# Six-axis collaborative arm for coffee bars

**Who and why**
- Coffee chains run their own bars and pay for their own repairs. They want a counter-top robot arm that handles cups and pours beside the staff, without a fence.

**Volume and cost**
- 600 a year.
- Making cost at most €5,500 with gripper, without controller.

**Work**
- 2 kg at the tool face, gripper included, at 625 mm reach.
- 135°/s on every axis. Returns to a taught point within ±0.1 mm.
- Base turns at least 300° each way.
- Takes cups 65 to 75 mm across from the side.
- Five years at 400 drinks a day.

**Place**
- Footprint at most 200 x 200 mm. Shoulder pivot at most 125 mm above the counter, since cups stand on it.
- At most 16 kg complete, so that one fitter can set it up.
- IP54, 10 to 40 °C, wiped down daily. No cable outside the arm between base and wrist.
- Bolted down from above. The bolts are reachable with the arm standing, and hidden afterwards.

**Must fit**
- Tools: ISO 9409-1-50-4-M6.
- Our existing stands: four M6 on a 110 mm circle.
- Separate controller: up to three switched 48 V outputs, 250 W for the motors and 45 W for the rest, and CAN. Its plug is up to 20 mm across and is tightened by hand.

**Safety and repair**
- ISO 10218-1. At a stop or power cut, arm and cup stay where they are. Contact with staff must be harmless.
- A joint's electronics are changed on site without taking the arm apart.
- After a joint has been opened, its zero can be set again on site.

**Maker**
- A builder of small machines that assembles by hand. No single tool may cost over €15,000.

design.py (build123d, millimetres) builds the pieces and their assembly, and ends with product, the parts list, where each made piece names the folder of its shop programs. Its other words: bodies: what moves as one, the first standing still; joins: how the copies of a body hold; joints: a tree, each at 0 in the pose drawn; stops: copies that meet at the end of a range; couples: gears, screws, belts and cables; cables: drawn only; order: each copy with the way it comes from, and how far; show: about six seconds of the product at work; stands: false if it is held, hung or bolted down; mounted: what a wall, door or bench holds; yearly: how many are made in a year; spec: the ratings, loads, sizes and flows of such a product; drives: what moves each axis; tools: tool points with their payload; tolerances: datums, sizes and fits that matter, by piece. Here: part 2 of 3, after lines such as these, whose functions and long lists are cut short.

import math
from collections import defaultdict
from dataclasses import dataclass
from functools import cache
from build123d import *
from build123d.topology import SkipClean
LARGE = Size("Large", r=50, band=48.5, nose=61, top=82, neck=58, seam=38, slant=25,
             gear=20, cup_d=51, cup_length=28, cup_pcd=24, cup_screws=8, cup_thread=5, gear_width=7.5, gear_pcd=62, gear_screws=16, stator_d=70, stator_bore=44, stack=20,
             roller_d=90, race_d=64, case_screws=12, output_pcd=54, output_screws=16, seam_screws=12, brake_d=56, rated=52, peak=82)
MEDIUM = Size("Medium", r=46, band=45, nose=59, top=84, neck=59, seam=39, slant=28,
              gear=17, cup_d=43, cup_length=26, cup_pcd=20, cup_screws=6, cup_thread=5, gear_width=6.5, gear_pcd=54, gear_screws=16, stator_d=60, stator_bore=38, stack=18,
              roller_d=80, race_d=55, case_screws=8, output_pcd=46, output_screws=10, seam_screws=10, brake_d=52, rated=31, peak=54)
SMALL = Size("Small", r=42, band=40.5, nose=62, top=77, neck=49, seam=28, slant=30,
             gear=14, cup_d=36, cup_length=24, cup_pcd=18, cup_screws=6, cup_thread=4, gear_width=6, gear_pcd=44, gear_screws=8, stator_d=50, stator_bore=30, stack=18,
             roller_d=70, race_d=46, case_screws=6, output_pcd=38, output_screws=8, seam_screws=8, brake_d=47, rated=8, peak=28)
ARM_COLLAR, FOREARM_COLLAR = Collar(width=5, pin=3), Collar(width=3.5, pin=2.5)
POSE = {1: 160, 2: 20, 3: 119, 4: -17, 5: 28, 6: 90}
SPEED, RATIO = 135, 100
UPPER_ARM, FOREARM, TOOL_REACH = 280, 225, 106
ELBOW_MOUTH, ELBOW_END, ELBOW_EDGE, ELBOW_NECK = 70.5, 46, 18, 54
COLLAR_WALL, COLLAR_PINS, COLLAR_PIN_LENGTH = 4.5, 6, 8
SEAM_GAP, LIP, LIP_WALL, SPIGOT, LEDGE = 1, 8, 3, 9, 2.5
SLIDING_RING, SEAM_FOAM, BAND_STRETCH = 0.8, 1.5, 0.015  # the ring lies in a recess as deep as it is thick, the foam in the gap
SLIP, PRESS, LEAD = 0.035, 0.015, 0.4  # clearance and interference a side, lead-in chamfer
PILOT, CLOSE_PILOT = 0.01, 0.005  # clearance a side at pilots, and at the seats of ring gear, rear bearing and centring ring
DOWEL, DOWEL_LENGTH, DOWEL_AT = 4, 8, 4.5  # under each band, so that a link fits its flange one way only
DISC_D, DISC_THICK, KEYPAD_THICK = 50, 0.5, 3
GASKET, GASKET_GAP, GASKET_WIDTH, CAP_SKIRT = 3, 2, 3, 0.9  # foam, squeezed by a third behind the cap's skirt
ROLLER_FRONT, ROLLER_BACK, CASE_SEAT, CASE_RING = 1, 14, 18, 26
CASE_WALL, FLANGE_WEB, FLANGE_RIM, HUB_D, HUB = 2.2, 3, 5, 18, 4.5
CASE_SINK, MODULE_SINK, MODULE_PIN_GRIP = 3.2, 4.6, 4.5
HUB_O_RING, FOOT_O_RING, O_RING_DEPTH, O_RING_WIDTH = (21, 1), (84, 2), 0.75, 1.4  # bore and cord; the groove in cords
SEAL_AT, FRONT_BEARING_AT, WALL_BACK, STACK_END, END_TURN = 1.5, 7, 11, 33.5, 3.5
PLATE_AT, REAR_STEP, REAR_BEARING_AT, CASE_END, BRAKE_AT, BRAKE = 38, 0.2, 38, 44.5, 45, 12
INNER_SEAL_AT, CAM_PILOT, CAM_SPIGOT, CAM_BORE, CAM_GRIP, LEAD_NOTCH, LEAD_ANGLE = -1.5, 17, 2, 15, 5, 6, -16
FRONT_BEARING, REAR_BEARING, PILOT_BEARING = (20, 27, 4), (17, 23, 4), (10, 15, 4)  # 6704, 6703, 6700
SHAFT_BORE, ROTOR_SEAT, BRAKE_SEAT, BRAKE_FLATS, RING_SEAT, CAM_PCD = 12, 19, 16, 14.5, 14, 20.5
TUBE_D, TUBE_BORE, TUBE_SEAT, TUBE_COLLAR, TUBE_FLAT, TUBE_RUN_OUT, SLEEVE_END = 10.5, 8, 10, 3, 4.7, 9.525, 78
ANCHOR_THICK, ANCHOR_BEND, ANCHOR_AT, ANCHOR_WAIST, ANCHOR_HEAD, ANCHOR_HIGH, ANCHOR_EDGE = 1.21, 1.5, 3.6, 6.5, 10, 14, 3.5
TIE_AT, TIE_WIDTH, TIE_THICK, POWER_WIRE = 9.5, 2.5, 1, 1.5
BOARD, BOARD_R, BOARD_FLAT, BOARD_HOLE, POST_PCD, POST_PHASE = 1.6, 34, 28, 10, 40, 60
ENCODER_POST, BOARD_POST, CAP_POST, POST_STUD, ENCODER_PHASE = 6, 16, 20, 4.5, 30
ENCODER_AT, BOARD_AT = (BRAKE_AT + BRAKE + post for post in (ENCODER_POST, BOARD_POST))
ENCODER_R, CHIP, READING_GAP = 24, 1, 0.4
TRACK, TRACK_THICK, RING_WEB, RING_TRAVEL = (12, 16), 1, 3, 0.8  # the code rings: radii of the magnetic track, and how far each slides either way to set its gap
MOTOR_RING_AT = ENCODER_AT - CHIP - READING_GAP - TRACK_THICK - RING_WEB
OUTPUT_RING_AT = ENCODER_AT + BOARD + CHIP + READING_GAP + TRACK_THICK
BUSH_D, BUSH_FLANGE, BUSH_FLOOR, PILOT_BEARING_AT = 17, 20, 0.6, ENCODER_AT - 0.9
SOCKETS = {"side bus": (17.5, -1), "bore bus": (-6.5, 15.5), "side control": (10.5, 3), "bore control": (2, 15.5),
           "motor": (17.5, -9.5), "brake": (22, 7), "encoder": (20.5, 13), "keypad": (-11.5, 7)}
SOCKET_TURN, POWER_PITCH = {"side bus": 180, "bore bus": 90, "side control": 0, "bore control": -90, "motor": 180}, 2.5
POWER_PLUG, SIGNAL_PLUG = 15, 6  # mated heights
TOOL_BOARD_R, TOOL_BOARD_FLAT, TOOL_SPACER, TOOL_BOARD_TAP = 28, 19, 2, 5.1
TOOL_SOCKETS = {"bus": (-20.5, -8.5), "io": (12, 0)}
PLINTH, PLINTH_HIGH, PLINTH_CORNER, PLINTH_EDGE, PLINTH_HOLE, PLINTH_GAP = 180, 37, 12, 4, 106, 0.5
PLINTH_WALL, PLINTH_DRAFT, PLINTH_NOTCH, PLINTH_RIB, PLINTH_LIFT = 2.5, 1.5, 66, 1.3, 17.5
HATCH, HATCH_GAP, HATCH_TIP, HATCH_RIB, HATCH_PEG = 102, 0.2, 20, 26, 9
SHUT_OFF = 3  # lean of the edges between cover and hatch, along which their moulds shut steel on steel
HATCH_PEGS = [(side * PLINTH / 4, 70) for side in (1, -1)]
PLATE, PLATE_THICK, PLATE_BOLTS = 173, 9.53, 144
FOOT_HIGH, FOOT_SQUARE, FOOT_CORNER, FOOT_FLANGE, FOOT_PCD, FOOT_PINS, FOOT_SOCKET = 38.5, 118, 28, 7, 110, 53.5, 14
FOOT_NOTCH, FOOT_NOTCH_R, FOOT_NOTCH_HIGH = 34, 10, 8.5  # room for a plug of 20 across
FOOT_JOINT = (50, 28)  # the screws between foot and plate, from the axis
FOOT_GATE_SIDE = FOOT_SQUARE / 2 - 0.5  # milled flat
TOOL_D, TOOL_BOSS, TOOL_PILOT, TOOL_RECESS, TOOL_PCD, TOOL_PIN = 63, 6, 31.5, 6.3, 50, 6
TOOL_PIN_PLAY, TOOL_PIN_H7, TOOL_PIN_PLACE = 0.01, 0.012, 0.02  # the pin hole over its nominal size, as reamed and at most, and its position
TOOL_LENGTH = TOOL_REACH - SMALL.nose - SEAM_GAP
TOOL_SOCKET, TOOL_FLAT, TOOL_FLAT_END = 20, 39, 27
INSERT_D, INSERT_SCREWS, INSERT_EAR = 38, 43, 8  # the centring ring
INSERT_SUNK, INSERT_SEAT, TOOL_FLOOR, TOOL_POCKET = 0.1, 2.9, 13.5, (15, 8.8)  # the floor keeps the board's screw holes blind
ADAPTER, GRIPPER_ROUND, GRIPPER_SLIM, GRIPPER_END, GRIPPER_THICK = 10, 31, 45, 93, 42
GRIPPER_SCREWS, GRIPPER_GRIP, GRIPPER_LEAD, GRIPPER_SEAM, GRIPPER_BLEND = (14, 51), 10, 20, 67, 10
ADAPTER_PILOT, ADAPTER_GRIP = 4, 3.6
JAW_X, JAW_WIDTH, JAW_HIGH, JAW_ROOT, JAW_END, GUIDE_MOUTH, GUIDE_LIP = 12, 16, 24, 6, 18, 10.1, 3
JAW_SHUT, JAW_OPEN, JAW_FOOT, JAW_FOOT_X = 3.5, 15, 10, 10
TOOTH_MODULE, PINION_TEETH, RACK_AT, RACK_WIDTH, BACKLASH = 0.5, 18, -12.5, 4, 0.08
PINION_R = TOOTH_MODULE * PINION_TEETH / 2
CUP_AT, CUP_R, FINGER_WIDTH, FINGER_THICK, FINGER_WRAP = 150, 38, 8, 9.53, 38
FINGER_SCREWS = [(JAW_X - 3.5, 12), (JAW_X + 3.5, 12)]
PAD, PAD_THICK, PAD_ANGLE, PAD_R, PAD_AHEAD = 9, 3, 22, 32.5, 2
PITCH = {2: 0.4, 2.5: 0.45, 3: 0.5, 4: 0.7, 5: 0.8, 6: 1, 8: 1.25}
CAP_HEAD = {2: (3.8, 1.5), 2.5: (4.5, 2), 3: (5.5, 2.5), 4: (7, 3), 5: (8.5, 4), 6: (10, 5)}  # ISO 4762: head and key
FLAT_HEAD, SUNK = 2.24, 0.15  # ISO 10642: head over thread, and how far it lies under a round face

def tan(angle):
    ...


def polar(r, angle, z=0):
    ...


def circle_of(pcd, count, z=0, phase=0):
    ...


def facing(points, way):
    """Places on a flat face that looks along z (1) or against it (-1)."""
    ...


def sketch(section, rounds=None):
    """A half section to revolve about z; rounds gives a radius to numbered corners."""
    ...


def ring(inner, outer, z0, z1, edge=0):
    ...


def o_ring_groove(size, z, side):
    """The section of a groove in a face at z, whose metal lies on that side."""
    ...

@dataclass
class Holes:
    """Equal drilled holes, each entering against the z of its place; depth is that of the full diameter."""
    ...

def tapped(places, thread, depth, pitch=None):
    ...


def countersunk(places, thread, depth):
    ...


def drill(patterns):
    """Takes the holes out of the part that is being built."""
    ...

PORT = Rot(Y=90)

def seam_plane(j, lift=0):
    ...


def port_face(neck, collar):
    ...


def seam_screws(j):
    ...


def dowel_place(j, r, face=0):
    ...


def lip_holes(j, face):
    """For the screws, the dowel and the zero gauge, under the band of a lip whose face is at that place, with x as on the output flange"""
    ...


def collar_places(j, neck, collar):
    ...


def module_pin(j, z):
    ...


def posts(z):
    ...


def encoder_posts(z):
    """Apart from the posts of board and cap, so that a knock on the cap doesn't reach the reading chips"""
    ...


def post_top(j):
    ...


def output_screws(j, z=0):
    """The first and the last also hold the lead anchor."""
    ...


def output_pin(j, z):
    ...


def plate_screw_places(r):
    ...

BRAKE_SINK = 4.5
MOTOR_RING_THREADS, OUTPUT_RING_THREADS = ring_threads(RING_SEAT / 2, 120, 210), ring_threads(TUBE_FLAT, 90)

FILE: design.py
def make_encoder_board():
    """Lies between the two code rings. Its holes have play, so that the pilot bearing centres it on the output tube before it is screwed down."""
    with BuildPart() as board:
        with BuildSketch():
            Circle(ENCODER_R)
            Circle(BUSH_D / 2 + 0.05, mode=Mode.SUBTRACT)
            with Locations(*encoder_posts(0)):
                Circle(1.45, mode=Mode.SUBTRACT)
            with Locations(*posts(0)):
                Circle(4.5, mode=Mode.SUBTRACT)
        extrude(amount=BOARD)
        with BuildSketch(), Locations((sum(TRACK) / 2, 0)):  # the motor's reading chip
            Rectangle(5, 5)
        extrude(amount=-CHIP)
        with BuildSketch(Plane.XY.offset(BOARD)), PolarLocations(sum(TRACK) / 2, 2, 90):  # the output's two: a sideways shift of the ring drops out of their mean
            Rectangle(5, 5)
        extrude(amount=CHIP)
    return board.part


# ---------------------------------------------------------------- boards and connectors

def board_outline(r, flat, hole=0):
    with BuildSketch(mode=Mode.PRIVATE) as outline:
        Circle(r)
        with Locations((flat, 0)):
            Rectangle(r, 2 * r, align=(Align.MIN, Align.CENTER), mode=Mode.SUBTRACT)
        with Locations(*posts(0)):
            Circle(1.35, mode=Mode.SUBTRACT)
        if hole:
            Circle(hole / 2, mode=Mode.SUBTRACT)
    return outline.sketch


def make_drive_board():
    with BuildPart() as board:
        extrude(board_outline(BOARD_R, BOARD_FLAT, BOARD_HOLE), BOARD)
    return board.part


def make_tool_board():
    with BuildPart() as board:
        extrude(board_outline(TOOL_BOARD_R, TOOL_BOARD_FLAT), BOARD)
    return board.part


def make_connector(long, wide, high, latch=0):
    with BuildPart() as connector:
        with BuildSketch():
            Rectangle(long, wide)
        extrude(amount=0.65 * high)
        with BuildSketch():
            RectangleRounded(long - 0.8, wide - 0.8, 0.3)
        extrude(amount=high)
        if latch:
            with BuildSketch(Plane.XY.offset(0.4 * high)), Locations((-long / 2, 0)):
                Rectangle(2 * latch, 2.6)
            extrude(amount=0.5 * high)
    return connector.part


def make_panel_socket(thread, length, flats, proud):
    """IEC 61076-2 round socket, screwed with thread sealant into a wall that lies under z = 0."""
    with BuildPart() as socket:
        revolve(sketch([(0, -length), (thread / 2, -length, 0.5), (thread / 2, proud, 0.4), (thread / 2 - 1.2, proud), (thread / 2 - 1.2, 3), (0, 3)]), Axis.Z)
        with BuildSketch():
            RegularPolygon(flats / 2, 6, major_radius=False)
        extrude(amount=2)
    return socket.part


def make_angled_plug():
    with BuildPart() as plug:
        revolve(sketch([(4, 2.5), (5, 2.5, 0.3), (5, 8.5), (4.5, 8.5), (4.5, 17), (0, 17), (0, 7), (4, 7)], {4: 3}), Axis.Z)
        with BuildSketch(Plane.YZ), Locations((0, 12.5)):
            Circle(3)
        extrude(amount=14, taper=2)
    return plug.part


def make_cable_tie():
    """Holds the bus wires to the nearest standoff, so that their twist doesn't reach the plug."""
    plug, post = Vector(SOCKETS["bore bus"]), posts(0)[0]
    corners = [*(post + polar(2.9, angle) for angle in (-60, 0, 60, 120)), *(plug + Vector(p) for p in ((-2.2, 1.1), (-2.2, -2.2), (9, -2.2)))]
    with BuildPart() as tie:
        with BuildSketch():
            Polygon(*corners, align=None)
            offset(amount=TIE_THICK)
            with Locations(plug + Vector(-4.5, 0)):
                Rectangle(4, 4)
            Polygon(*corners, align=None, mode=Mode.SUBTRACT)
        extrude(amount=TIE_WIDTH)
    return tie.part


def make_anchor_tie():
    """Drawn tight round the lead anchor's tongue and the wires that lie on it."""
    across = POWER_WIRE + ANCHOR_THICK
    with BuildPart() as tie:
        with BuildSketch(Plane((ANCHOR_AT + ANCHOR_THICK - across / 2, 0, TIE_AT))):
            RectangleRounded(across + 2 * TIE_THICK, ANCHOR_WAIST + 2 * TIE_THICK, TIE_THICK)
            with Locations((across / 2, 0)):
                Rectangle(4, 4, align=(Align.MIN, Align.CENTER))
            Rectangle(across, ANCHOR_WAIST, mode=Mode.SUBTRACT)
        extrude(amount=TIE_WIDTH)
    return tie.part


def make_wire_sleeve(j):
    with BuildPart() as sleeve:
        revolve(sketch(ring(TUBE_BORE / 2 - 0.4, TUBE_BORE / 2 - 0.1, -FLANGE_WEB - 1, j.wall + SLEEVE_END)), Axis.Z)
    return sleeve.part


# ---------------------------------------------------------------- base

def foot_screws(z):
    return circle_of(FOOT_PCD, 4, z, 45)


def foot_joint_screws(z):
    """From below, they hold the foot on its plate, and leave the holes on the 110 circle free for a stand's screws"""
    return [Vector(x * FOOT_JOINT[0], y * FOOT_JOINT[1], z) for x in (1, -1) for y in (1, -1)]


def mounting_plate_outline():
    with BuildSketch(mode=Mode.PRIVATE) as outline:
        RectangleRounded(PLATE, PLATE, 10)
        with GridLocations(PLATE_BOLTS, PLATE_BOLTS, 2, 2):  # M8 bolts to the counter
            Circle(5, mode=Mode.SUBTRACT)
        with Locations(*HATCH_PEGS):
            Circle(HATCH_PEG / 2 + 0.3, mode=Mode.SUBTRACT)
    return outline.sketch


def mounting_plate_holes():
    return [Holes(facing(foot_screws(PLATE_THICK), 1), 6.6, PLATE_THICK + 0.5), countersunk(facing(foot_joint_screws(0), -1), 6, PLATE_THICK + 0.5),
            Holes(facing(circle_of(2 * FOOT_PINS, 2, PLATE_THICK), 1), 4.98, PLATE_THICK + 2, reamed=True)]


def make_mounting_plate():
    """Lies under the plinth cover, and shuts the foot from below"""
    with BuildPart() as plate:
        extrude(mounting_plate_outline(), PLATE_THICK)
        drill(mounting_plate_holes())
    return plate.part


def foot_section(reach):
    j, top, (_, _, (rebate, deep), _) = LARGE, FOOT_HIGH, o_ring_groove(FOOT_O_RING, 0, 1)
    return [(j.spigot - LEDGE, deep), (rebate, deep), (rebate, 0), (reach, 0), (reach, FOOT_FLANGE), (j.band, FOOT_FLANGE, 1), (j.band, top - LIP), (j.seat, top - LIP), (j.seat, top),
            (j.spigot, top, LEAD), (j.spigot, top - SPIGOT), (j.spigot - LEDGE, top - SPIGOT)]


BASE_SOCKET = Plane((0, LARGE.band, FOOT_SOCKET), x_dir=(1, 0, 0), z_dir=(0, 1, 0)).location


def foot_holes():
    return [Holes(facing(foot_screws(0), -1), 6.6, FOOT_FLANGE + 0.5), tapped(facing(foot_joint_screws(0), -1), 6, FOOT_FLANGE + 2.5),
            Holes(facing([(FOOT_PINS, 0, 0)], -1), 5.03, FOOT_FLANGE + 2, reamed=True),
            *lip_holes(LARGE, Pos(Z=FOOT_HIGH)), tapped([BASE_SOCKET], 12, 10, pitch=1)]


def foot_slot():
    """For the second pin, so that the pins' distance may stray"""
    with BuildSketch(mode=Mode.PRIVATE) as slot, Locations((-FOOT_PINS, 0)):
        SlotOverall(6, 5.06)
    return slot.sketch


def foot_notch():
    """Takes the flange away under the socket"""
    with BuildSketch(mode=Mode.PRIVATE) as notch, Locations((0, LARGE.band - 0.2)):
        RectangleRounded(FOOT_NOTCH, FOOT_NOTCH, FOOT_NOTCH_R, align=(Align.CENTER, Align.MIN))
    return notch.sketch


def foot_flange(stock=0):
    """The rounded square, with the casting's draft."""
    grow = 2 * stock * tan(2.5)
    with BuildPart(mode=Mode.PRIVATE) as flange:
        with BuildSketch(Plane.XY.offset(-stock)):
            RectangleRounded(FOOT_SQUARE + grow, FOOT_SQUARE + grow, FOOT_CORNER + grow / 2)
        extrude(amount=FOOT_HIGH + 2 * stock, taper=2.5)
    return flange.part


def make_foot():
    with BuildPart() as foot:
        revolve(sketch(foot_section(FOOT_SQUARE)), Axis.Z)
        add(foot_flange(), mode=Mode.INTERSECT)
        split(bisect_by=Plane.YZ.offset(FOOT_GATE_SIDE), keep=Keep.BOTTOM)
        extrude(foot_slot(), FOOT_FLANGE, mode=Mode.SUBTRACT)
        extrude(foot_notch(), FOOT_NOTCH_HIGH, mode=Mode.SUBTRACT)
        drill(foot_holes())
    return foot.part


def plinth_body(inset=0):
    with BuildPart(mode=Mode.PRIVATE) as body:
        with BuildSketch(Plane.XY.offset(PLINTH_GAP)):
            RectangleRounded(PLINTH - 2 * inset, PLINTH - 2 * inset, PLINTH_CORNER - inset)
        extrude(amount=PLINTH_HIGH - PLINTH_GAP - inset, taper=PLINTH_DRAFT)
        fillet(body.faces().sort_by(Axis.Z)[-1].edges(), PLINTH_EDGE - inset)
    return body.part


def plinth_notch():
    """Way for the controller's plug and the two fingers that tighten it, in the back wall"""
    with BuildPart(mode=Mode.PRIVATE) as notch:
        with BuildSketch(Plane.XZ.offset(-PLINTH / 2)):
            Trapezoid(PLINTH_NOTCH, PLINTH_HIGH - PLINTH_WALL - 0.2, 85, align=(Align.CENTER, Align.MIN))
        extrude(amount=8, both=True)
    return notch.part


def plinth_hole():
    with BuildPart(mode=Mode.PRIVATE) as hole:
        with BuildSketch(Plane.XY.offset(PLINTH_HIGH)):
            Circle(PLINTH_HOLE / 2)
        extrude(amount=-PLINTH_WALL - 1, taper=3)
    return hole.part


def hatch_zone(width, start):
    """The strip from the foot to the back that the hatch takes, with draft"""
    with BuildPart(mode=Mode.PRIVATE) as zone:
        with BuildSketch(Plane.XZ.offset(-start)), Locations((0, PLINTH_HIGH + 1)):
            Trapezoid(width + 2 * tan(SHUT_OFF) * (PLINTH_HIGH + 1), PLINTH_HIGH + 1, 90 - SHUT_OFF, align=(Align.CENTER, Align.MAX))
        extrude(amount=-PLINTH)
    return zone.part


def plinth_shell():
    with BuildPart(mode=Mode.PRIVATE) as shell:
        add(plinth_body())
        add(plinth_body(PLINTH_WALL), mode=Mode.SUBTRACT)
        add(plinth_hole(), mode=Mode.SUBTRACT)
    return shell.part


def make_plinth_cover():
    """Open at the back: it lifts over the plate and slides off forward, and bares all the mounting bolts under the finished arm."""
    with BuildPart() as cover:
        add(plinth_shell())
        with BuildSketch(Plane.XY.offset(PLATE_THICK)):  # ribs that stand on the plate
            with PolarLocations(PLINTH / 2 - 5.5, 3, 180, 180, endpoint=True), GridLocations(0, PLINTH / 2, 1, 2):
                Rectangle(7, PLINTH_RIB)
        extrude(amount=PLINTH_HIGH - PLATE_THICK - 2, taper=-0.6)
        add(hatch_zone(HATCH, 0), mode=Mode.SUBTRACT)
    return cover.part


def make_plinth_hatch():
    """Closes the cover behind the foot. It stands on two ribs, whose pegs drop into the plate, and its leaning edges guide the cover down"""
    with BuildPart() as hatch:
        add(plinth_shell())
        add(hatch_zone(HATCH - 2 * HATCH_GAP, HATCH_TIP), mode=Mode.INTERSECT)
        add(plinth_notch(), mode=Mode.SUBTRACT)
        with BuildSketch(Plane.XY.offset(PLATE_THICK)), Locations(*[(x, PLINTH / 2 - 2) for x, _ in HATCH_PEGS]):
            Rectangle(PLINTH_RIB, HATCH_RIB, align=(Align.CENTER, Align.MAX))
        extrude(amount=PLINTH_HIGH - PLATE_THICK - 2, taper=-0.6)
        with BuildSketch(Plane.XY.offset(PLATE_THICK)), Locations(*HATCH_PEGS):
            Rectangle(PLINTH_RIB, HATCH_PEG)
        extrude(amount=-4, taper=0.6)
    return hatch.part


# ---------------------------------------------------------------- tool end

TOOL_PANEL = Pos(-TOOL_FLAT, 0, -TOOL_SOCKET) * Rot(Y=-90)
TOOL_BOARD = Pos(Z=-TOOL_FLOOR - TOOL_SPACER) * Rot(Y=180)


def tool_flange_section():
    j, back, (pocket, floor), recess = SMALL, -TOOL_LENGTH, TOOL_POCKET, INSERT_D / 2 + CLOSE_PILOT
    return [(0, -floor), (pocket, -floor), (pocket, -TOOL_FLOOR), (j.spigot - 1, -TOOL_FLOOR), (j.spigot - 1, back + SPIGOT), (j.spigot, back + SPIGOT), (j.spigot, back, LEAD),
            (j.seat, back), (j.seat, back + LIP), (j.band, back + LIP), (j.band, -TOOL_BOSS, 1.5), (TOOL_D / 2, -TOOL_BOSS), (TOOL_D / 2, 0, 0.5),
            (recess, 0, 0.3), (recess, -TOOL_RECESS), (0, -TOOL_RECESS)]


def insert_screws(z):
    return circle_of(INSERT_SCREWS, 2, z, 90)


def insert_outline(play=0):
    """The centring ring with its two ears."""
    with BuildSketch(mode=Mode.PRIVATE) as outline:
        Circle(INSERT_D / 2 + play)
        SlotCenterToCenter(INSERT_SCREWS, INSERT_EAR + 2 * play, rotation=90)
        fillet([v for v in outline.vertices() if INSERT_EAR < abs(v.Y) < INSERT_D / 2 + play], 3.5 - play)
    return outline.sketch


def tool_flange_holes():
    return [tapped(facing(circle_of(TOOL_PCD, 4, 0, 45), 1), 6, 8), Holes(facing([(TOOL_PCD / 2, 0, 0)], 1), TOOL_PIN + TOOL_PIN_PLAY, 7, reamed=True),
            tapped(facing(insert_screws(-INSERT_SEAT), 1), 2.5, 6.2), tapped([TOOL_BOARD * p for p in facing(posts(-TOOL_SPACER), 1)], 2.5, TOOL_BOARD_TAP),
            *lip_holes(SMALL, Pos(Z=-TOOL_LENGTH) * Rot(X=180)), tapped([TOOL_PANEL], 8, 8.5, pitch=1)]


def make_tool_flange():
    with BuildPart() as flange:
        revolve(sketch(tool_flange_section()), Axis.Z)
        extrude(insert_outline(0.3), INSERT_SEAT, dir=(0, 0, -1), mode=Mode.SUBTRACT)
        with BuildSketch(), Locations((-TOOL_FLAT, 0)):  # the flat under the socket's nut
            Rectangle(TOOL_BOSS, TOOL_D, align=(Align.MAX, Align.CENTER))
        extrude(amount=-TOOL_FLAT_END, mode=Mode.SUBTRACT)
        drill(tool_flange_holes())
    return flange.part


def centring_ring_section():
    reach, low = (INSERT_SCREWS + INSERT_EAR + 1) / 2, INSERT_SUNK - TOOL_RECESS
    return [(TOOL_PILOT / 2, low, 0.2), (INSERT_D / 2, low, 0.3), (INSERT_D / 2, -INSERT_SEAT), (reach, -INSERT_SEAT), (reach, -INSERT_SUNK), (TOOL_PILOT / 2, -INSERT_SUNK, LEAD)]


def centring_ring_holes():
    return [countersunk(facing(insert_screws(-INSERT_SUNK), 1), 2.5, INSERT_SEAT + 0.5)]


def make_centring_ring():
    """Let into the tool face; it has the 31.5 H7 recess of ISO 9409-1, and is changed when that wears."""
    with BuildPart() as insert:
        revolve(sketch(centring_ring_section()), Axis.Z)
        extrude(insert_outline(), TOOL_RECESS, dir=(0, 0, -1), mode=Mode.INTERSECT)
        drill(centring_ring_holes())
    return insert.part


def gripper_screws(z):
    return [Vector(x * GRIPPER_SCREWS[0] / 2, y * GRIPPER_SCREWS[1] / 2, z) for x in (1, -1) for y in (1, -1)]


def adapter_section():
    pilot = TOOL_PILOT / 2
    return [(9, -ADAPTER_PILOT, 0.5), (pilot - SLIP, -ADAPTER_PILOT, 0.5), (pilot - SLIP, 0), (TOOL_D / 2, 0, 0.5), (TOOL_D / 2, ADAPTER, 0.5),
            (pilot, ADAPTER, 0.5), (pilot, ADAPTER - 3), (9, ADAPTER - 3)]


def adapter_holes():
    return [tapped(facing(gripper_screws(ADAPTER), 1), 4, ADAPTER + 1.6), Holes(facing([(TOOL_PCD / 2, 0, ADAPTER)], 1), TOOL_PIN - 0.02, ADAPTER + 2, reamed=True)]


def make_adapter():
    with BuildPart() as adapter:
        revolve(sketch(adapter_section()), Axis.Z)
        with Locations(*circle_of(TOOL_PCD, 4, ADAPTER, 45)):
            CounterBoreHole(3.3, 5.3, ADAPTER - ADAPTER_GRIP, ADAPTER + 1)
        drill(adapter_holes())
    return adapter.part


def make_gripper_body():
    r, half, stroke = TOOL_D / 2, GRIPPER_THICK / 2, JAW_OPEN + JAW_SHUT
    with BuildPart() as body:
        revolve(sketch([(0, ADAPTER - 2.5), (TOOL_PILOT / 2 - SLIP, ADAPTER - 2.5, 0.5), (TOOL_PILOT / 2 - SLIP, ADAPTER), (r, ADAPTER, 0.5),
                        (r, GRIPPER_SEAM - 0.5), (r - 0.5, GRIPPER_SEAM), (r, GRIPPER_SEAM + 0.5), (r, GRIPPER_END, 1), (0, GRIPPER_END)]), Axis.Z)
        with BuildSketch(Plane.YZ) as flanks:  # the flats, with their blended shoulders and the seam of the guide's housing
            Polygon((r + 0.2, GRIPPER_LEAD), (r + 1, GRIPPER_LEAD), (r + 1, GRIPPER_END), (half, GRIPPER_END), (half, GRIPPER_SEAM + 0.5), (half - 0.5, GRIPPER_SEAM),
                    (half, GRIPPER_SEAM - 0.5), (half, GRIPPER_SLIM), (r + 0.2, GRIPPER_ROUND), align=None)
            fillet([v for v in flanks.vertices() if GRIPPER_LEAD < v.Y < GRIPPER_SEAM - 1], GRIPPER_BLEND)
            mirror(about=Plane.YZ)
        extrude(amount=r, both=True, mode=Mode.SUBTRACT)
        with Locations(*gripper_screws(GRIPPER_SLIM)):
            CounterBoreHole(2.25, 3.8, GRIPPER_SLIM - ADAPTER - GRIPPER_GRIP, GRIPPER_SLIM)
        for z, deep, wide in ((GRIPPER_END, GUIDE_LIP, GUIDE_MOUTH), (GRIPPER_END - 2.95, 4.1, 14.1)):  # a T-slot for each jaw
            with BuildSketch(Plane.XY.offset(z)), GridLocations(2 * JAW_FOOT_X + JAW_OPEN - JAW_SHUT, 0, 2, 1):
                Rectangle(JAW_FOOT + stroke, wide)
            extrude(amount=-deep, mode=Mode.SUBTRACT)
        with BuildSketch(Plane.XY.offset(GRIPPER_END)), GridLocations(TOOL_D, 0, 2, 1):  # the guide's mouth runs out at both sides
            Rectangle(JAW_FOOT, GUIDE_MOUTH)
        extrude(amount=-GUIDE_LIP, mode=Mode.SUBTRACT)
        with BuildSketch(Plane.XY.offset(GRIPPER_END - 7)):  # room for the racks
            Rectangle(58, 14.1)
        extrude(amount=-6, mode=Mode.SUBTRACT)
        with Locations((0, 0, GRIPPER_END + RACK_AT)):  # the pinion's bearing
            Cylinder(2.02, 8.2, align=(Align.CENTER, Align.CENTER, Align.MAX), mode=Mode.SUBTRACT)
        with BuildSketch(Plane.YZ.offset(3 - r)), Locations((0, GRIPPER_LEAD)):  # the lead's cover, its two screw heads and the grommet
            RectangleRounded(22, 12, 2)
        extrude(amount=-3.5)
        with BuildSketch(Plane.YZ.offset(-r)), Locations((0, GRIPPER_LEAD)), GridLocations(16, 0, 2, 1):
            Circle(2)
        extrude(amount=-1.8, taper=20)
        with BuildSketch(Plane.YZ.offset(1 - r)), Locations((0, GRIPPER_LEAD)):
            Circle(4.5)
        extrude(amount=-4, taper=10)
        with Locations(*circle_of(TOOL_D - 1, 2, ADAPTER + 5, 90)):  # status lights
            Sphere(2)
    return body.part


def jaw_threads(hand):
    return [tapped([Pos(hand * x, -FINGER_THICK / 2, z) * Rot(X=-90) for x, z in FINGER_SCREWS], 3, (JAW_HIGH - FINGER_THICK) / 2)]


def make_jaw(hand):
    with BuildPart() as jaw:
        with BuildSketch(Plane.YZ.offset(hand * JAW_X)):
            Polygon((-JAW_HIGH / 2, 0.05), (JAW_HIGH / 2, 0.05), (JAW_HIGH / 2, JAW_ROOT), (-FINGER_THICK / 2, JAW_ROOT), (-FINGER_THICK / 2, JAW_END), (-JAW_HIGH / 2, JAW_END), align=None)
        extrude(amount=JAW_WIDTH / 2, both=True)
        with BuildSketch(Plane.YZ.offset(hand * JAW_FOOT_X)):
            Polygon((5, 1), (-5, 1), (-5, -3), (-7, -3), (-7, -7), (7, -7), (7, -3), (5, -3), align=None)
        extrude(amount=JAW_FOOT / 2, both=True)
        with Locations((hand * JAW_FOOT_X, hand * 5.5, -7.5)):  # the rack's post
            Box(6, 3, 2)
        with BuildSketch(Plane((0, hand * (PINION_R - TOOTH_MODULE), RACK_AT), x_dir=(hand, 0, 0), z_dir=(0, 0, 1))):  # the rack
            with Locations((JAW_FOOT_X + 3, 0)):
                Rectangle(32, 3, align=(Align.MAX, Align.MIN))
            with Locations((-3 * math.pi * TOOTH_MODULE, 0)), GridLocations(math.pi * TOOTH_MODULE, 0, 17, 1):
                Trapezoid(TOOTH_MODULE * (math.pi / 2 + 2 * tan(20)) + BACKLASH, 2.25 * TOOTH_MODULE, 70, align=(Align.CENTER, Align.MIN), mode=Mode.SUBTRACT)
        extrude(amount=RACK_WIDTH)
        drill(jaw_threads(hand))
    return jaw.part


def make_pinion():
    """The output of the gripper's motor, between the two racks"""
    base = PINION_R * polar(1, 20).X
    rolls = {r: math.acos(base / r) for r in (base, PINION_R, PINION_R + TOOTH_MODULE)}
    flank = [polar(r, 90 / PINION_TEETH - 20 + math.degrees(tan(20) - math.tan(roll) + roll)) for r, roll in rolls.items()]
    with BuildSketch(mode=Mode.PRIVATE) as tooth:
        with BuildLine():
            Line((0, 0), flank[0])
            ThreePointArc(*flank)
            Line(flank[-1], (flank[-1].X, 0))
            mirror(about=Plane.XZ)
        make_face()
    with BuildPart() as pinion:
        with BuildSketch(Plane.XY.offset(RACK_AT)):
            Circle(PINION_R - 1.25 * TOOTH_MODULE)
            with PolarLocations(0, PINION_TEETH, 90):
                add(tooth.sketch)
        extrude(amount=RACK_WIDTH)
        revolve(sketch(ring(0, 2, RACK_AT - 8, RACK_AT)), Axis.Z)
    return pinion.part


FINGER_SINK = 3


def pad_seats(hand):
    """The middle of each pad's land, with x pointing away from the cup."""
    centre = Pos(0, CUP_AT - GRIPPER_END + PAD_AHEAD) * Rot(Z=0 if hand > 0 else 180)
    return [centre * Rot(Z=side * PAD_ANGLE) * Pos(PAD_R + PAD_THICK, side) for side in (1, -1)]


def finger_outline():
    centre, middle, inner = Vector(0, CUP_AT - GRIPPER_END), CUP_R + FINGER_WIDTH / 2, JAW_X - JAW_WIDTH / 2
    with BuildSketch(mode=Mode.PRIVATE) as outline:
        with BuildLine(mode=Mode.PRIVATE) as spine:
            CenterArc(centre, middle, -90, 90 + FINGER_WRAP)
        SlotArc(spine.edge(), FINGER_WIDTH)
        with Locations((inner, JAW_ROOT)):
            Rectangle(JAW_WIDTH, JAW_END, align=Align.MIN)
            Rectangle(JAW_WIDTH, CUP_R, align=(Align.MAX, Align.MIN), mode=Mode.SUBTRACT)
        with Locations(centre):
            Circle(CUP_R, mode=Mode.SUBTRACT)
        fillet(outline.vertices().sort_by_distance((inner + JAW_WIDTH, JAW_END, 0))[0], 8)
        with Locations(*pad_seats(1)):
            Rectangle(2 * PAD_THICK, PAD + 1, align=(Align.MIN, Align.CENTER))
    return outline.sketch


def make_finger(hand):
    with BuildPart() as finger:
        extrude(finger_outline(), FINGER_THICK, dir=(0, 0, 1))
        with Locations(*[(x, y, FINGER_THICK) for x, y in FINGER_SCREWS]):
            CounterBoreHole(1.7, 3, FINGER_SINK)
        if hand < 0:
            mirror(about=Plane.YZ, mode=Mode.REPLACE)
    return finger.part


def make_pad():
    """Soft enough to follow a cup's taper"""
    with BuildPart() as pad:
        with BuildSketch():
            RectangleRounded(PAD, PAD, 1)
        extrude(amount=PAD_THICK)
    return pad.part


# ---------------------------------------------------------------- standard parts

def socket_screw(head, d, length, key, deep):
    with BuildPart() as screw:
        revolve(sketch([(0, -length), (d / 2, -length, 0.12 * d), *head]), Axis.Z)
        with BuildSketch(Plane.XY.offset(head[-1][1])):
            RegularPolygon(key / 2, 6, major_radius=False)
        extrude(amount=-deep, mode=Mode.SUBTRACT)
    return screw.part


def make_cap_screw(d, length):
    head, key = CAP_HEAD[d]
    return socket_screw([(d / 2, 0), (head / 2, 0), (head / 2, d, 0.1 * d), (0, d)], d, length, key, 0.55 * d)


def make_flat_screw(d, length):
    return socket_screw([(d / 2, (1 - FLAT_HEAD) * d / 2), (FLAT_HEAD * d / 2, 0), (0, 0)], d, length, min(d - 1, 4), 0.44 * d)


def make_set_screw(d, length):
    return socket_screw([(d / 2, 0), (0, 0)], d, length, 0.45 * d, 0.5 * d)


def make_spring_pin(d):
    with BuildPart() as pin:
        revolve(sketch([(d / 4, 0), (d / 2, 0), (d / 2, -COLLAR_PIN_LENGTH, 0.3), (d / 4, -COLLAR_PIN_LENGTH)]), Axis.Z)
    return pin.part


def make_pin(d, length):
    with BuildPart() as pin:
        revolve(sketch([(0, 0), (d / 2, 0, 0.1 * d), (d / 2, length, 0.1 * d), (0, length)]), Axis.Z)
    return pin.part


def make_pull_dowel():
    with BuildPart() as dowel:
        revolve(sketch([(0, -DOWEL_LENGTH), (DOWEL / 2, -DOWEL_LENGTH, LEAD), (DOWEL / 2, 0, 0.2), (0, 0)]), Axis.Z)
        drill([tapped([Location()], 2, 4)])
    return dowel.part


def make_standoff(length):
    with BuildPart() as standoff:
        with BuildSketch():
            RegularPolygon(2.5, 6, major_radius=False)
        extrude(amount=length)
        revolve(sketch([(0, -POST_STUD), (1.25, -POST_STUD, 0.3), (1.25, 0), (0, 0)]), Axis.Z)
        with Locations((0, 0, length)):
            Hole(1.25, 5)
    return standoff.part


def make_spacer():
    with BuildPart() as spacer:
        revolve(sketch(ring(1.35, 2.5, 0, TOOL_SPACER)), Axis.Z)
    return spacer.part


# ---------------------------------------------------------------- where the joints lie

SIZE_OF = {1: LARGE, 2: LARGE, 3: MEDIUM, 4: SMALL, 5: SMALL, 6: SMALL}
LINKS = ["base", "shoulder", "upper arm", "forearm", "wrist 1", "wrist 2", "tool"]
SHOULDER_STEP, WRIST_STEP = (j.nose + SEAM_GAP + LIP + j.neck for j in (LARGE, SMALL))
FOOT = Pos(Z=PLATE_THICK)
HOUSING = {1: FOOT * Pos(Z=FOOT_HIGH + SEAM_GAP + LARGE.nose) * Rot(Z=POSE[1])}
HOUSING[2] = HOUSING[1] * Pos(X=SHOULDER_STEP) * PORT * Rot(Z=180 + POSE[2])
HOUSING[3] = HOUSING[2] * Pos(X=UPPER_ARM) * Rot(Z=180)
ELBOW = HOUSING[3] * Pos(Z=-MEDIUM.nose - SEAM_GAP - ELBOW_MOUTH) * Rot(Z=180 + POSE[3]) * Rot(X=180)
HOUSING[4] = ELBOW * Pos(X=FOREARM) * Rot(Z=180)
HOUSING[5] = HOUSING[4] * Pos(Z=-WRIST_STEP) * Rot(Z=180 + POSE[4]) * Rot(Y=-90)
HOUSING[6] = HOUSING[5] * Pos(Z=-WRIST_STEP) * Rot(Z=180 + POSE[5]) * Rot(Y=-90)
TOOL = HOUSING[6] * Pos(Z=-TOOL_REACH) * Rot(Z=POSE[6]) * Rot(X=180)

# J1 and J2 turn their housings about a fixed output; the others turn their outputs
TURN = {1: -POSE[1], 2: -POSE[2], 3: POSE[3], 4: POSE[4], 5: POSE[5], 6: POSE[6]}
FRONT = {k: HOUSING[k] * Pos(Z=-j.nose) for k, j in SIZE_OF.items()}
OUTPUT = {k: FRONT[k] * Rot(Z=TURN[k]) for k in SIZE_OF}
MOTOR = {k: FRONT[k] * Pos(Z=j.wall) for k, j in SIZE_OF.items()}
CASE_LINK = {k: LINKS[k if k < 3 else k - 1] for k in SIZE_OF}
OUTPUT_LINK = {k: LINKS[k - 1 if k < 3 else k] for k in SIZE_OF}
HOUSING_NAME = {1: "Base housing", 2: "Shoulder housing", 3: "Elbow housing", 4: "Forearm housing", 5: "Wrist housing", 6: "Wrist housing"}


def point(frame, *at):
    return [round(v, 3) for v in (frame * Pos(*(at or (0, 0, 0)))).position]


def way(frame, x=0, y=0, z=0):
    return [round(v, 6) for v in (frame * Pos(x, y, z)).position - frame.position]


# ---------------------------------------------------------------- copies, joins and order of assembly

# Screws are of class 12.9, and those in metal go in with thread locker. As that cracks ABS, the caps' screws have a dry nylon patch instead, and take 0.1 Nm.
# Glue is retaining compound in round seats, and under the discs, the keypad, the label and the pads an adhesive film that peels off for service.
places, bodies, joins, couples, drives = defaultdict(list), {link: [] for link in LINKS}, [], [], []


def put(piece, body, *where):
    """Enters copies of a piece on a body, and gives their names."""
    names = [f"{piece}-{len(places[piece]) + k + 1}" for k in range(len(where))]
    places[piece] += where
    bodies.setdefault(body, []).extend(names)
    return names


def join(some, other, how):
    joins.extend([name, other[0], how] for name in some)
    return some


def step(names, frame, side, travel):
    return {"put": names, "from": way(frame, z=side), "travel": travel}


def screwed(piece, body, frame, points, side, travel=25):
    return step(put(piece, body, *[frame * p for p in facing(points, side)]), frame, side, travel)


def screwed_round(piece, body, frame, where, sunk):
    return [step(put(piece, body, frame * p * Pos(Z=-sunk)), frame * p, 1, 10) for p in where]


def o_ring_step(piece, body, frame, size, side):
    """Lays an O-ring into its groove in the face at frame, whose metal lies on that side."""
    return step(put(piece, body, frame * Pos(Z=side * O_RING_DEPTH * size[1] / 2)), frame, -side, 8)


def ring_screw_steps(body, frame, threads, seat):
    return screwed_round("Set screw M2x6", body, frame, threads[0].places, TRACK[1] - seat - 6)


def ball_bearing(piece, frame, inner_body, outer_body):
    return put(f"{piece} inner ring", inner_body, frame), put(f"{piece} outer ring", outer_body, frame)


def of_joint(k, piece):
    """The copy of a piece in three sizes that joint k has."""
    return [f"{SIZE_OF[k].name} {piece}-{sum(SIZE_OF[n] is SIZE_OF[k] for n in range(1, k + 1))}"]


def joint_steps(k):
    """Builds the module of joint k on the bench, and fits it into its housing with its boards."""
    j, case, out, spin = SIZE_OF[k], CASE_LINK[k], OUTPUT_LINK[k], f"rotor {k}"
    n, motor, output, front = j.name, MOTOR[k], OUTPUT[k], FRONT[k]

    def at(z):
        return motor * Pos(Z=z)

    support, shaft = put(f"{n} stator support", case, motor), put("Rotor shaft", spin, motor)
    flange, tube = put(f"{n} output flange", out, output), put(f"{n} output tube", out, output)
    race, cup, cam = put(f"{n} output bearing inner ring", out, output), put(f"{n} flexspline", out, output * Pos(Z=ROLLER_BACK)), put(f"{n} wave generator", spin, motor)
    stator, rotor = put(f"{n} stator", case, at(j.stack_at)), put(f"{n} rotor", spin, at(j.stack_at))
    front_in, front_out = ball_bearing("Front bearing", at(FRONT_BEARING_AT), spin, case)
    rear_in, rear_out = ball_bearing("Rear bearing", at(REAR_BEARING_AT), spin, case)
    pilot_in, pilot_out = ball_bearing("Pilot bearing", at(PILOT_BEARING_AT), out, case)
    housing, reader, bush = put(HOUSING_NAME[k], case, HOUSING[k]), put("Encoder board", case, at(ENCODER_AT)), put("Bearing bush", case, at(PILOT_BEARING_AT))
    code, anchor, lifted = output * Pos(Z=j.wall + OUTPUT_RING_AT), output * Pos(Z=-FLANGE_WEB) * Rot(Y=180), output_screws(j, -FLANGE_WEB - ANCHOR_THICK)
    board = put("Drive board", case, at(BOARD_AT))
    sockets = [put(f"{use.split()[-1].title()} connector", case, motor * Pos(x, y, BOARD_AT + BOARD) * Rot(Z=SOCKET_TURN.get(use, 0)))[0] for use, (x, y) in SOCKETS.items()]
    couples.append({"follows": f"J{k} rotor", "drive": f"J{k}", "ratio": RATIO if k < 3 else -RATIO, "between": cam + cup, "unit": True})
    drives.append({"joint": f"J{k}", "by": stator + rotor, "rated": j.rated, "peak": j.peak, "speed": SPEED, "brake": True})
    return [
        {"group": f"output {k}", "steps": [
            {"put": race + put(f"{n} output bearing outer ring", case, front)},
            step(cup, motor, 1, 10),
            screwed(f"Screw M{j.cup_thread}x8", out, output, circle_of(j.cup_pcd, j.cup_screws, ROLLER_BACK + 3), 1, 35),
            step(join(put("Output pin", out, output * Pos(*output_pin(j, -FLANGE_WEB)[0])), race, "press"), motor, -1, 10),
            o_ring_step(f"{n} O-ring", case, front * Pos(Z=ROLLER_BACK), j.o_ring, -1)]},
        {"group": f"spindle {k}", "steps": [{"put": shaft}, step(join(front_in, shaft, "press") + join(front_out, support, "press"), motor, 1, 56)]},
        {"group": f"module {k}", "steps": [
            {"put": support},
            step([f"@spindle {k}"], motor, 1, 50),  # pushed by the outer ring, which is wetted with retaining compound so that it also holds when warm
            step(join(rotor, shaft, "press"), motor, 1, 52),  # with the shaft's nose on an anvil
            step(join(put("Shaft seal", case, at(SEAL_AT)), support, "press"), motor, -1, 36),  # in view and back first, so that the lip trails over the shaft's cone
            step(join(stator, support, "glue"), motor, 1, 52),  # bonded, since its aluminium seat outgrows it when warm
            step(join(rear_in, shaft, "press") + rear_out, motor, 1, 25),
            step(put("Wave spring", case, at(REAR_BEARING_AT + REAR_BEARING[2])), motor, 1, 22),
            step(put(f"{n} rear plate", case, motor), motor, 1, 28),
            *screwed_round("Flat screw M2.5x8", case, motor, plate_screw_places(j.case_r), SUNK),
            step(put(f"{n} brake", case, at(BRAKE_AT)) + put(f"{n} brake disc", spin, at(BRAKE_AT)), motor, 1, 20),
            screwed("Screw M2.5x12", case, motor, circle_of(POST_PCD, 3, BRAKE_AT + BRAKE - BRAKE_SINK), 1),
            step(put(f"{n} ring gear", case, motor), motor, -1, 30),  # centred in its play by a dial gauge on the shaft
            screwed("Screw M3x12", case, motor, circle_of(j.gear_pcd, j.gear_screws, -j.gear_width), -1, 36),
            step(join(put("Inner seal", spin, at(INNER_SEAL_AT)), shaft, "press"), motor, -1, 34),
            step(cam, motor, -1, 30),
            screwed("Screw M2x8", spin, motor, circle_of(CAM_PCD, 4, -CAM_GRIP), -1, 34),
            step([f"@output {k}"], motor, -1, 110),
            screwed("Screw M3x12", case, front, circle_of(j.case_pcd, 2, ROLLER_FRONT + MODULE_SINK), -1, 30),
            screwed("Encoder standoff", case, motor, encoder_posts(BRAKE_AT + BRAKE), 1)]},
        {"group": f"shaft {k}", "steps": [
            {"put": flange},
            step(join(tube, flange, "press"), motor, 1, 12),
            step(join(put(f"{n} wire sleeve", out, output), tube, "glue"), motor, -1, 130)]},
        {"group": f"reader {k}", "steps": [{"put": reader}, step(join(bush, reader, "glue"), motor, 1, 8), step(pilot_in + join(pilot_out, bush, "press"), motor, 1, 8)]},  # wetted like the front bearing
        {"group": f"drive {k}", "steps": [{"put": board}, step(join(sockets, board, "solder"), motor, 1, 10)]},
        {"group": f"joint {k}", "steps": [
            {"put": housing},
            step(join(put("Module pin", case, front * module_pin(j, CASE_SEAT + MODULE_PIN_GRIP)[0]), housing, "press"), motor, -1, 26),
            step([f"@module {k}"], motor, -1, 125),
            screwed("Screw M3x20", case, front, circle_of(j.case_pcd, j.case_screws, ROLLER_FRONT + CASE_SINK, 180 / j.case_screws), -1, 36),
            o_ring_step("Hub O-ring", out, output, HUB_O_RING, 1),
            step([f"@shaft {k}"], motor, -1, 125),
            screwed("Screw M3x10", out, output, output_screws(j, -FLANGE_WEB)[1:-1], -1, 20),
            step(put(f"{n} lead anchor", out, anchor), motor, -1, 12),
            screwed("Screw M3x10", out, output, [lifted[0], lifted[-1]], -1, 20),
            {"put": join(put("Anchor tie", out, anchor), of_joint(k, "lead anchor"), "tie"), "in_place": "tied"},
            step(put("Motor encoder ring", spin, at(MOTOR_RING_AT)), motor, 1, 24),
            step([f"@reader {k}"], motor, 1, 20),
            screwed("Screw M2.5x6", case, motor, encoder_posts(ENCODER_AT + BOARD), 1),
            *ring_screw_steps(spin, at(MOTOR_RING_AT), MOTOR_RING_THREADS, RING_SEAT / 2 - PILOT),
            step(put("Output encoder ring", out, code), motor, 1, 20),
            *ring_screw_steps(out, code, OUTPUT_RING_THREADS, TUBE_FLAT),
            screwed("Board standoff", case, motor, posts(BRAKE_AT + BRAKE), 1),
            step([f"@drive {k}"], motor, 1, 30),
            screwed("Cap standoff", case, motor, posts(BOARD_AT + BOARD), 1)]},
    ]


def cap_steps(k):
    j, case, frame = SIZE_OF[k], CASE_LINK[k], HOUSING[k]
    cap = put(f"{j.name} cap", case, frame)
    disc = put("Keypad" if k == 6 else "Grey disc" if j is SMALL else "White disc", case, frame * Pos(Z=j.top - DISC_THICK))
    gasket = put(f"{j.name} gasket", case, frame * seam_plane(j, (GASKET_GAP - GASKET) / 2).location)
    tie = join(put("Cable tie", case, MOTOR[k] * Pos(Z=BOARD_AT + BOARD + POWER_PLUG + 0.3)), [f"Cap standoff-{3 * k - 2}"], "tie")
    return [{"put": tie, "in_place": "tied"}, {"group": f"cap {k}", "steps": [{"put": cap}, step(gasket, frame, -1, 12)]}, step([f"@cap {k}"], frame, 1, 75),
            screwed("Screw M2.5x6", case, frame, posts(post_top(j) + 2), 1, 15), step(join(disc, cap, "glue"), frame, 1, 8)]


def band_step(piece, body, frame):
    return {"put": put(piece, body, frame), "in_place": "opened"}  # a closed band, stretched over the housing into its seat


def seam_steps(k, comes):
    """Closes the turning seam of joint k: gasket and sliding ring, what comes, its dowel and screws, and the band over them."""
    j, out, lip, side = SIZE_OF[k], OUTPUT_LINK[k], OUTPUT[k] * Pos(Z=-SEAM_GAP), 1 if k < 3 else -1
    seal = [put(f"{j.name} seam gasket", out, lip * Pos(Z=(SEAM_GAP - SEAM_FOAM) / 2)), put(f"{j.name} sliding ring", out, OUTPUT[k])]
    dowel = screwed_round("Seam dowel", out, lip, dowel_place(j, j.seat), SUNK)
    join(dowel[0]["put"], of_joint(k, "output flange"), "press")
    return [*(step(names, lip, side, 14) for names in (*seal[::side], comes)), *dowel,
            *screwed_round("Flat screw M3x8", out, lip, seam_screws(j), SUNK), band_step(f"{j.name} band", out, lip * Pos(Z=-LIP))]


def collar_steps(housing, tube, j, frame, neck, collar, body, band):
    """Bonds a link's tube into a housing's collar, and pins it."""
    join([tube], [housing], "glue")
    pins = screwed_round(f"Spring pin {collar.pin}", body, frame, collar_places(j, neck, collar), 2 * SUNK)
    join([name for s in pins for name in s["put"]], [housing], "press")
    return [*pins, band_step(band, body, frame * PORT * Pos(Z=neck))]


def base_steps():
    plate = put("Mounting plate", "base", Location())
    return [
        {"put": plate},
        step(join(put("Base pin", "base", *facing(circle_of(2 * FOOT_PINS, 2, PLATE_THICK - 8), 1)), plate, "press"), FOOT, 1, 15),
        {"group": "foot", "steps": [{"put": put("Foot", "base", FOOT)}, o_ring_step("Foot O-ring", "base", FOOT, FOOT_O_RING, 1)]},
        step(["@foot"], FOOT, 1, 15),
        screwed("Flat screw M6x16", "base", Location(), foot_joint_screws(SUNK), -1),
        step(put("Base socket", "base", FOOT * BASE_SOCKET), BASE_SOCKET, 1, 15),
    ]


def finishing_steps():
    """What goes on last, once the arm is bolted to the counter or stand."""
    cover, hatch = (join(put(name, "base", Location()), ["Mounting plate-1"], "rests") for name in ("Plinth cover", "Plinth hatch"))
    return [
        {"put": join(put("Rating label", "shoulder", HOUSING[1]), ["Base housing-1"], "glue"), "from": way(HOUSING[1], x=-1), "travel": 10},
        {"put": hatch, "path": [[0, 0, 5], [0, PLINTH / 2, 0]]},
        {"put": cover, "path": [[0, 0, PLINTH_LIFT], [0, -PLINTH, 0]]},
    ]


def tool_steps():
    frame = TOOL * TOOL_BOARD
    board = put("Tool board", "tool", frame)
    sockets = put("Tool bus connector", "tool", frame * Pos(*TOOL_SOCKETS["bus"], BOARD)) + put("Tool io connector", "tool", frame * Pos(*TOOL_SOCKETS["io"], BOARD))
    return [
        {"group": "tool board", "steps": [{"put": board}, step(join(sockets, board, "solder"), frame, 1, 10)]},
        {"group": "tool end", "steps": [
            {"put": put("Tool flange", "tool", TOOL)},
            step(put("Centring ring", "tool", TOOL), TOOL, 1, 10),
            screwed("Flat screw M2.5x8", "tool", TOOL, insert_screws(-INSERT_SUNK - SUNK), 1, 12),
            screwed("Spacer", "tool", frame, posts(-TOOL_SPACER), 1, 32),
            step(["@tool board"], frame, 1, 30),
            screwed("Screw M2.5x8", "tool", frame, posts(BOARD), 1, 36),
            step(put("Tool socket", "tool", TOOL * TOOL_PANEL), TOOL * TOOL_PANEL, 1, 12)]},
    ]


def gripper_steps():
    adapter, face = put("Gripper adapter", "tool", TOOL), TOOL * Pos(Z=GRIPPER_END)
    flat = face * Plane((0, -FINGER_THICK / 2, 0), x_dir=(-1, 0, 0), z_dir=(0, 1, 0)).location
    steps = [
        step(adapter, TOOL, 1, 10),
        step(join(put("Tool pin", "tool", TOOL * Pos(TOOL_PCD / 2, 0, -5)), adapter, "press"), TOOL, 1, 18),
        screwed("Screw M6x10", "tool", TOOL, circle_of(TOOL_PCD, 4, ADAPTER_GRIP, 45), 1, 20),
        step(put("Gripper body", "tool", TOOL) + put("Gripper pinion", "pinion", face) + put("Gripper left jaw", "left jaw", face) + put("Gripper right jaw", "right jaw", face), TOOL, 1, 6),
        screwed("Screw M4x16", "tool", TOOL, gripper_screws(ADAPTER + GRIPPER_GRIP), 1, 42),
        step(put("Gripper plug", "tool", TOOL * TOOL_PANEL), TOOL * TOOL_PANEL, 1, 8),
    ]
    for hand, name in ((-1, "left"), (1, "right")):
        finger, seats = put(f"{name.title()} finger", f"{name} jaw", flat), [flat * seat * Pos(Z=FINGER_THICK / 2) * Rot(Y=-90) for seat in pad_seats(hand)]
        steps += [{"group": f"{name} finger", "steps": [{"put": finger}, *(step(join(put("Finger pad", f"{name} jaw", seat), finger, "glue"), seat, 1, 6) for seat in seats)]},
                  step([f"@{name} finger"], flat, 1, 22),
                  screwed("Screw M3x12", f"{name} jaw", flat, [(hand * x, y, FINGER_THICK - FINGER_SINK) for x, y in FINGER_SCREWS], 1)]
    return steps


ARM_PORT, FOREARM_PORT = HOUSING[2] * PORT, ELBOW * PORT
order = [
    *[s for k in SIZE_OF for s in joint_steps(k)],
    *tool_steps(),
    {"group": "upper arm", "steps": [
        {"put": ["@joint 2"]},
        step(put("Upper arm", "upper arm", ARM_PORT * Pos(Z=port_face(LARGE.neck, ARM_COLLAR))), ARM_PORT, 1, 18),
        *collar_steps("Shoulder housing-1", "Upper arm-1", LARGE, HOUSING[2], LARGE.neck, ARM_COLLAR, "upper arm", "Lower arm band"),
        step(["@joint 3"], ARM_PORT, 1, 18),
        *collar_steps("Elbow housing-1", "Upper arm-1", MEDIUM, HOUSING[3], MEDIUM.neck, ARM_COLLAR, "upper arm", "Upper arm band")]},
    {"group": "shoulder", "steps": [{"put": ["@joint 1"]}, *seam_steps(2, ["@upper arm"])]},
    {"group": "forearm", "steps": [
        {"put": put("Elbow", "forearm", ELBOW)},
        step(put("Forearm", "forearm", FOREARM_PORT * Pos(Z=port_face(ELBOW_NECK, FOREARM_COLLAR))), FOREARM_PORT, 1, 18),
        *collar_steps("Elbow-1", "Forearm-1", SMALL, ELBOW, ELBOW_NECK, FOREARM_COLLAR, "forearm", "Forearm band"),
        step(["@joint 4"], FOREARM_PORT, 1, 18),
        *collar_steps("Forearm housing-1", "Forearm-1", SMALL, HOUSING[4], SMALL.neck, FOREARM_COLLAR, "forearm", "Forearm band"),
        *seam_steps(4, ["@joint 5"]),
        *seam_steps(5, ["@joint 6"]),
        *seam_steps(6, ["@tool end"]),
        *[s for k in (4, 5, 6) for s in cap_steps(k)]]},
    *base_steps(),
    *seam_steps(1, ["@shoulder"]),
    *seam_steps(3, ["@forearm"]),
    *[s for k in (1, 2, 3) for s in cap_steps(k)],
    *gripper_steps(),
    *finishing_steps(),
]


# ---------------------------------------------------------------- cables

@dataclass(frozen=True)
class BusWire:
    """One member of the bus: its place in the bundle, and the kind of plug that it ends in, with its place and height there."""

    aside: float
    d: float
    finish: str
    plug: str
    pin: float
    high: float

    tied = property(lambda wire: ANCHOR_AT - wire.d / 2)  # off the axis, on the lead anchor's tongue


# The bus has no jacket: it is loose FEP cores of 0.05 strands, which roll round each other over the 170 between a joint's two ties.
# They are tied straight, with the axis at zero; a full turn takes up 1 of the slack in their arch over the drive board.
# Both leads are finished and tested with their latching plugs, which pass the sleeves' bore end on, one after the other.
MOTOR_RAIL = BusWire(-2.3, POWER_WIRE, "red plastic", "bus", -POWER_PITCH / 2, POWER_PLUG)
RETURN = BusWire(-0.75, POWER_WIRE, "black plastic", "bus", POWER_PITCH / 2, POWER_PLUG)
STOP_RAIL = BusWire(0.45, 0.8, "#7a4a2a plastic", "control", -2.5, SIGNAL_PLUG)
CAN_PAIR = BusWire(1.55, 1.3, "grey plastic", "control", 0, SIGNAL_PLUG)
CONTROL_RAIL = BusWire(2.65, 0.8, "green plastic", "control", 2.5, SIGNAL_PLUG)
TOOL_RETURN = BusWire(0.45, 0.8, "black plastic", "control", -1.5, SIGNAL_PLUG)
BUS, TOOL_BUS = [MOTOR_RAIL, RETURN, STOP_RAIL, CAN_PAIR, CONTROL_RAIL], [TOOL_RETURN, CAN_PAIR, CONTROL_RAIL]
LANE, HOOP = BOARD_FLAT + 2.5, BOARD_AT + BOARD + POWER_PLUG + 7.8  # where leads pass the drive board, and how high they arch over it


def cable(d, finish, corners):
    """Straight runs between corners (body, point), joined by bends of over three diameters."""
    points = [Vector(p) for _, p in corners]
    runs = [b - a for a, b in zip(points, points[1:])]
    needs = [0, *(3.2 * d * tan(a.get_angle(b) / 2) for a, b in zip(runs, runs[1:])), 0]
    through = [(corners[0][0], points[0], runs[0])]
    for k in range(1, len(runs)):
        room = min(2, *(runs[n].length / (needs[n] + needs[n + 1] + 0.01) for n in (k - 1, k)))
        for run, side in ((runs[k - 1], -1), (runs[k], 1)):
            p = points[k] + run.normalized() * (side * needs[k] * room)
            if min((p - through[-1][1]).length, (p - points[-1]).length) > 0.3:
                through.append((corners[k][0], p, run))
    through.append((corners[-1][0], points[-1], runs[-1]))
    return {"d": d, "finish": finish, "through": [[body, [round(v, 3) for v in p], [round(v, 4) for v in run.normalized()]] for body, p, run in through]}


def in_joint(k, *points):
    return [(CASE_LINK[k], point(MOTOR[k], *p)) for p in points]


def side_run(k, wire):
    """From a side socket of a drive board, down beside the board and the motor and out through the port."""
    j, (x, middle), s = SIZE_OF[k], SOCKETS[f"side {wire.plug}"], wire.aside
    y, lane, level = middle + wire.pin, middle + 0.6 * wire.pin, j.nose - j.wall - wire.tied
    return in_joint(k, (x, y, BOARD_AT + BOARD + wire.high), (x, y, HOOP), (LANE + 0.5, lane, HOOP), (LANE + 0.5, lane, ENCODER_AT + 2),
                    (j.case_r + 5, s, BRAKE_AT + 1), (j.case_r + 5, s, level), (j.neck - 5, s, level))


def bore_run(k, wire):
    """From a bore socket down the hollow shaft, twisting until the bundle lies flat on the lead anchor."""
    j, (x, y), s = SIZE_OF[k], SOCKETS[f"bore {wire.plug}"], wire.aside
    twist = (TURN[k] + 90) % 360 - 180
    turns = [polar(s, twist * n / 4, SLEEVE_END - (SLEEVE_END + j.wall - ROLLER_BACK) * n / 4) for n in range(4)]
    out = [(0, -s, ROLLER_BACK), (0, -s, -FLANGE_WEB - 1), (-wire.tied, -s, 2 - FLANGE_WEB - TIE_AT)]
    return [*in_joint(k, (x + wire.pin, y, BOARD_AT + BOARD + wire.high), (x + wire.pin, y, HOOP), (s, 0, HOOP), *turns), *((OUTPUT_LINK[k], point(OUTPUT[k], *p)) for p in out)]


def bus_runs(wire):
    """The sections of one member of the bus, from the base socket to J6. A loop in the foot lets the tie be closed with the seam still open."""
    s = wire.aside
    loop = [(-wire.tied, -s), (24 + s, -s), (24 + s, 22 + s), (s, 22 + s), (s, LARGE.band - 10)]
    return [
        bore_run(1, wire) + [("base", point(FOOT, x, y, FOOT_SOCKET)) for x, y in loop],
        side_run(1, wire) + bore_run(2, wire)[::-1],
        side_run(2, wire) + [("upper arm", point(HOUSING[2], UPPER_ARM / 2, 0, s + 12))] + side_run(3, wire)[::-1],
        bore_run(3, wire) + [("forearm", point(ELBOW, wire.tied, -s, -wire.tied))] + side_run(4, wire)[::-1],
        *[bore_run(k, wire) + side_run(k + 1, wire)[::-1] for k in (4, 5)],
    ]


def tool_run(wire):
    """From J6 to the tool board, with a loop that lets it be plugged in before the seam is closed."""
    (x, y), s, low, high = TOOL_SOCKETS["bus"], wire.aside, BOARD + SIGNAL_PLUG, BOARD + 2 * SIGNAL_PLUG
    loop = [(wire.tied, s, low), (-10 + s, s, low), (-10 + s, 17 + s, high), (-27 - s, 17 + s, high), (-27 - s, y + wire.pin, high), (x, y + wire.pin, high), (x, y + wire.pin, low)]
    return bore_run(6, wire) + [("tool", point(TOOL * TOOL_BOARD, *p)) for p in loop]


def keypad_lead():
    """100 long, so that its plug comes well out of the cap; the slack lies in a loop over the bridge."""
    (x, y), low, high = SOCKETS["keypad"], BOARD_AT + BOARD + SIGNAL_PLUG, SMALL.top + SMALL.nose - SMALL.wall - DISC_THICK - SIGNAL_PLUG
    loop = [(x, y, low + 5), (x, -26, low + 5), (3, -26, low + 5), (3, -10, high - 5), (x, -10, high - 5), (x, y, high - 5)]
    return cable(1.3, "white plastic", in_joint(6, (x, y, low), *loop, (x, y, high)))


def joint_leads(k):
    """Three motor wires, the brake's lead and the encoders' lead of one joint."""
    j, top = SIZE_OF[k], BOARD_AT + BOARD

    def plugged(use, y, plug, high, aside=0):
        pin = SOCKETS[use][0], SOCKETS[use][1] + aside
        return in_joint(k, (LANE + 0.5, y, high), (*pin, high), (*pin, top + plug))

    def phase(n):
        out = [(Rot(Z=LEAD_ANGLE) * Pos(j.lead_r - inward, 1.4 * n, z)).position for inward, z in ((2, STACK_END + END_TURN), (0, PLATE_AT + 4), (0, BRAKE_AT + BRAKE))]
        y = SOCKETS["motor"][1] + POWER_PITCH * n
        return in_joint(k, *out, (LANE + 0.5, y, ENCODER_AT + 3)) + plugged("motor", y, POWER_PLUG, HOOP, POWER_PITCH * n)

    brake_y, encoder_y = SOCKETS["brake"][1], SOCKETS["encoder"][1]
    brake = [(x, brake_y, BRAKE_AT + BRAKE - 3) for x in (math.sqrt(j.brake_d**2 / 4 - brake_y**2), LANE + 0.5)]
    encoder = [(x, encoder_y, ENCODER_AT + BOARD / 2) for x in (math.sqrt(ENCODER_R**2 - encoder_y**2), LANE + 0.5)]
    return [
        *[cable(1.3, "orange plastic", phase(n)) for n in (-1, 0, 1)],
        cable(1.3, "yellow plastic", in_joint(k, *brake) + plugged("brake", brake_y, SIGNAL_PLUG, top + 12)),
        cable(1.6, "blue plastic", in_joint(k, *encoder) + plugged("encoder", encoder_y, SIGNAL_PLUG, top + 12)),
    ]


cables = [
    *[cable(wire.d, wire.finish, run) for wire in BUS for run in bus_runs(wire)],
    *[cable(wire.d, wire.finish, tool_run(wire)) for wire in TOOL_BUS],
    *[lead for k in SIZE_OF for lead in joint_leads(k)],
    keypad_lead(),
    cable(1.8, "#7a4fa0 plastic", [("tool", point(TOOL * TOOL_BOARD, x, 0, z)) for x, z in (
        (TOOL_FLAT - 8, TOOL_SOCKET - TOOL_FLOOR - TOOL_SPACER), (25, TOOL_SOCKET - TOOL_FLOOR - TOOL_SPACER), (25, 16.5), (TOOL_SOCKETS["io"][0], 16.5), (TOOL_SOCKETS["io"][0], BOARD + SIGNAL_PLUG))]),
    cable(3, "black rubber", [("tool", point(TOOL, x, 0, z)) for x, z in ((-TOOL_FLAT - 12.5, 14 - TOOL_SOCKET), (-TOOL_FLAT - 12.5, GRIPPER_LEAD), (-TOOL_D / 2 - 3, GRIPPER_LEAD))]),
]


# ---------------------------------------------------------------- list of pieces

GREY, WHITE, BLUE = "#d2d0cc", "#f6f4f0", "#3444a8"


def made(name, material, finish, folder=None):
    return {name: {"folder": folder or name.lower().replace(" ", "_"), "material": material, "finish": finish}}


def bought(name, what, material, finish, grams, threads=()):
    return {name: {"bought": what, "material": material, "finish": finish, "grams": grams, **({"threads": list(threads)} if threads else {})}}


def thread(male, d, start, stop, pitch=None):
    return {"male": male, "d": d, "pitch": pitch or PITCH[d], "from": start, "to": stop}
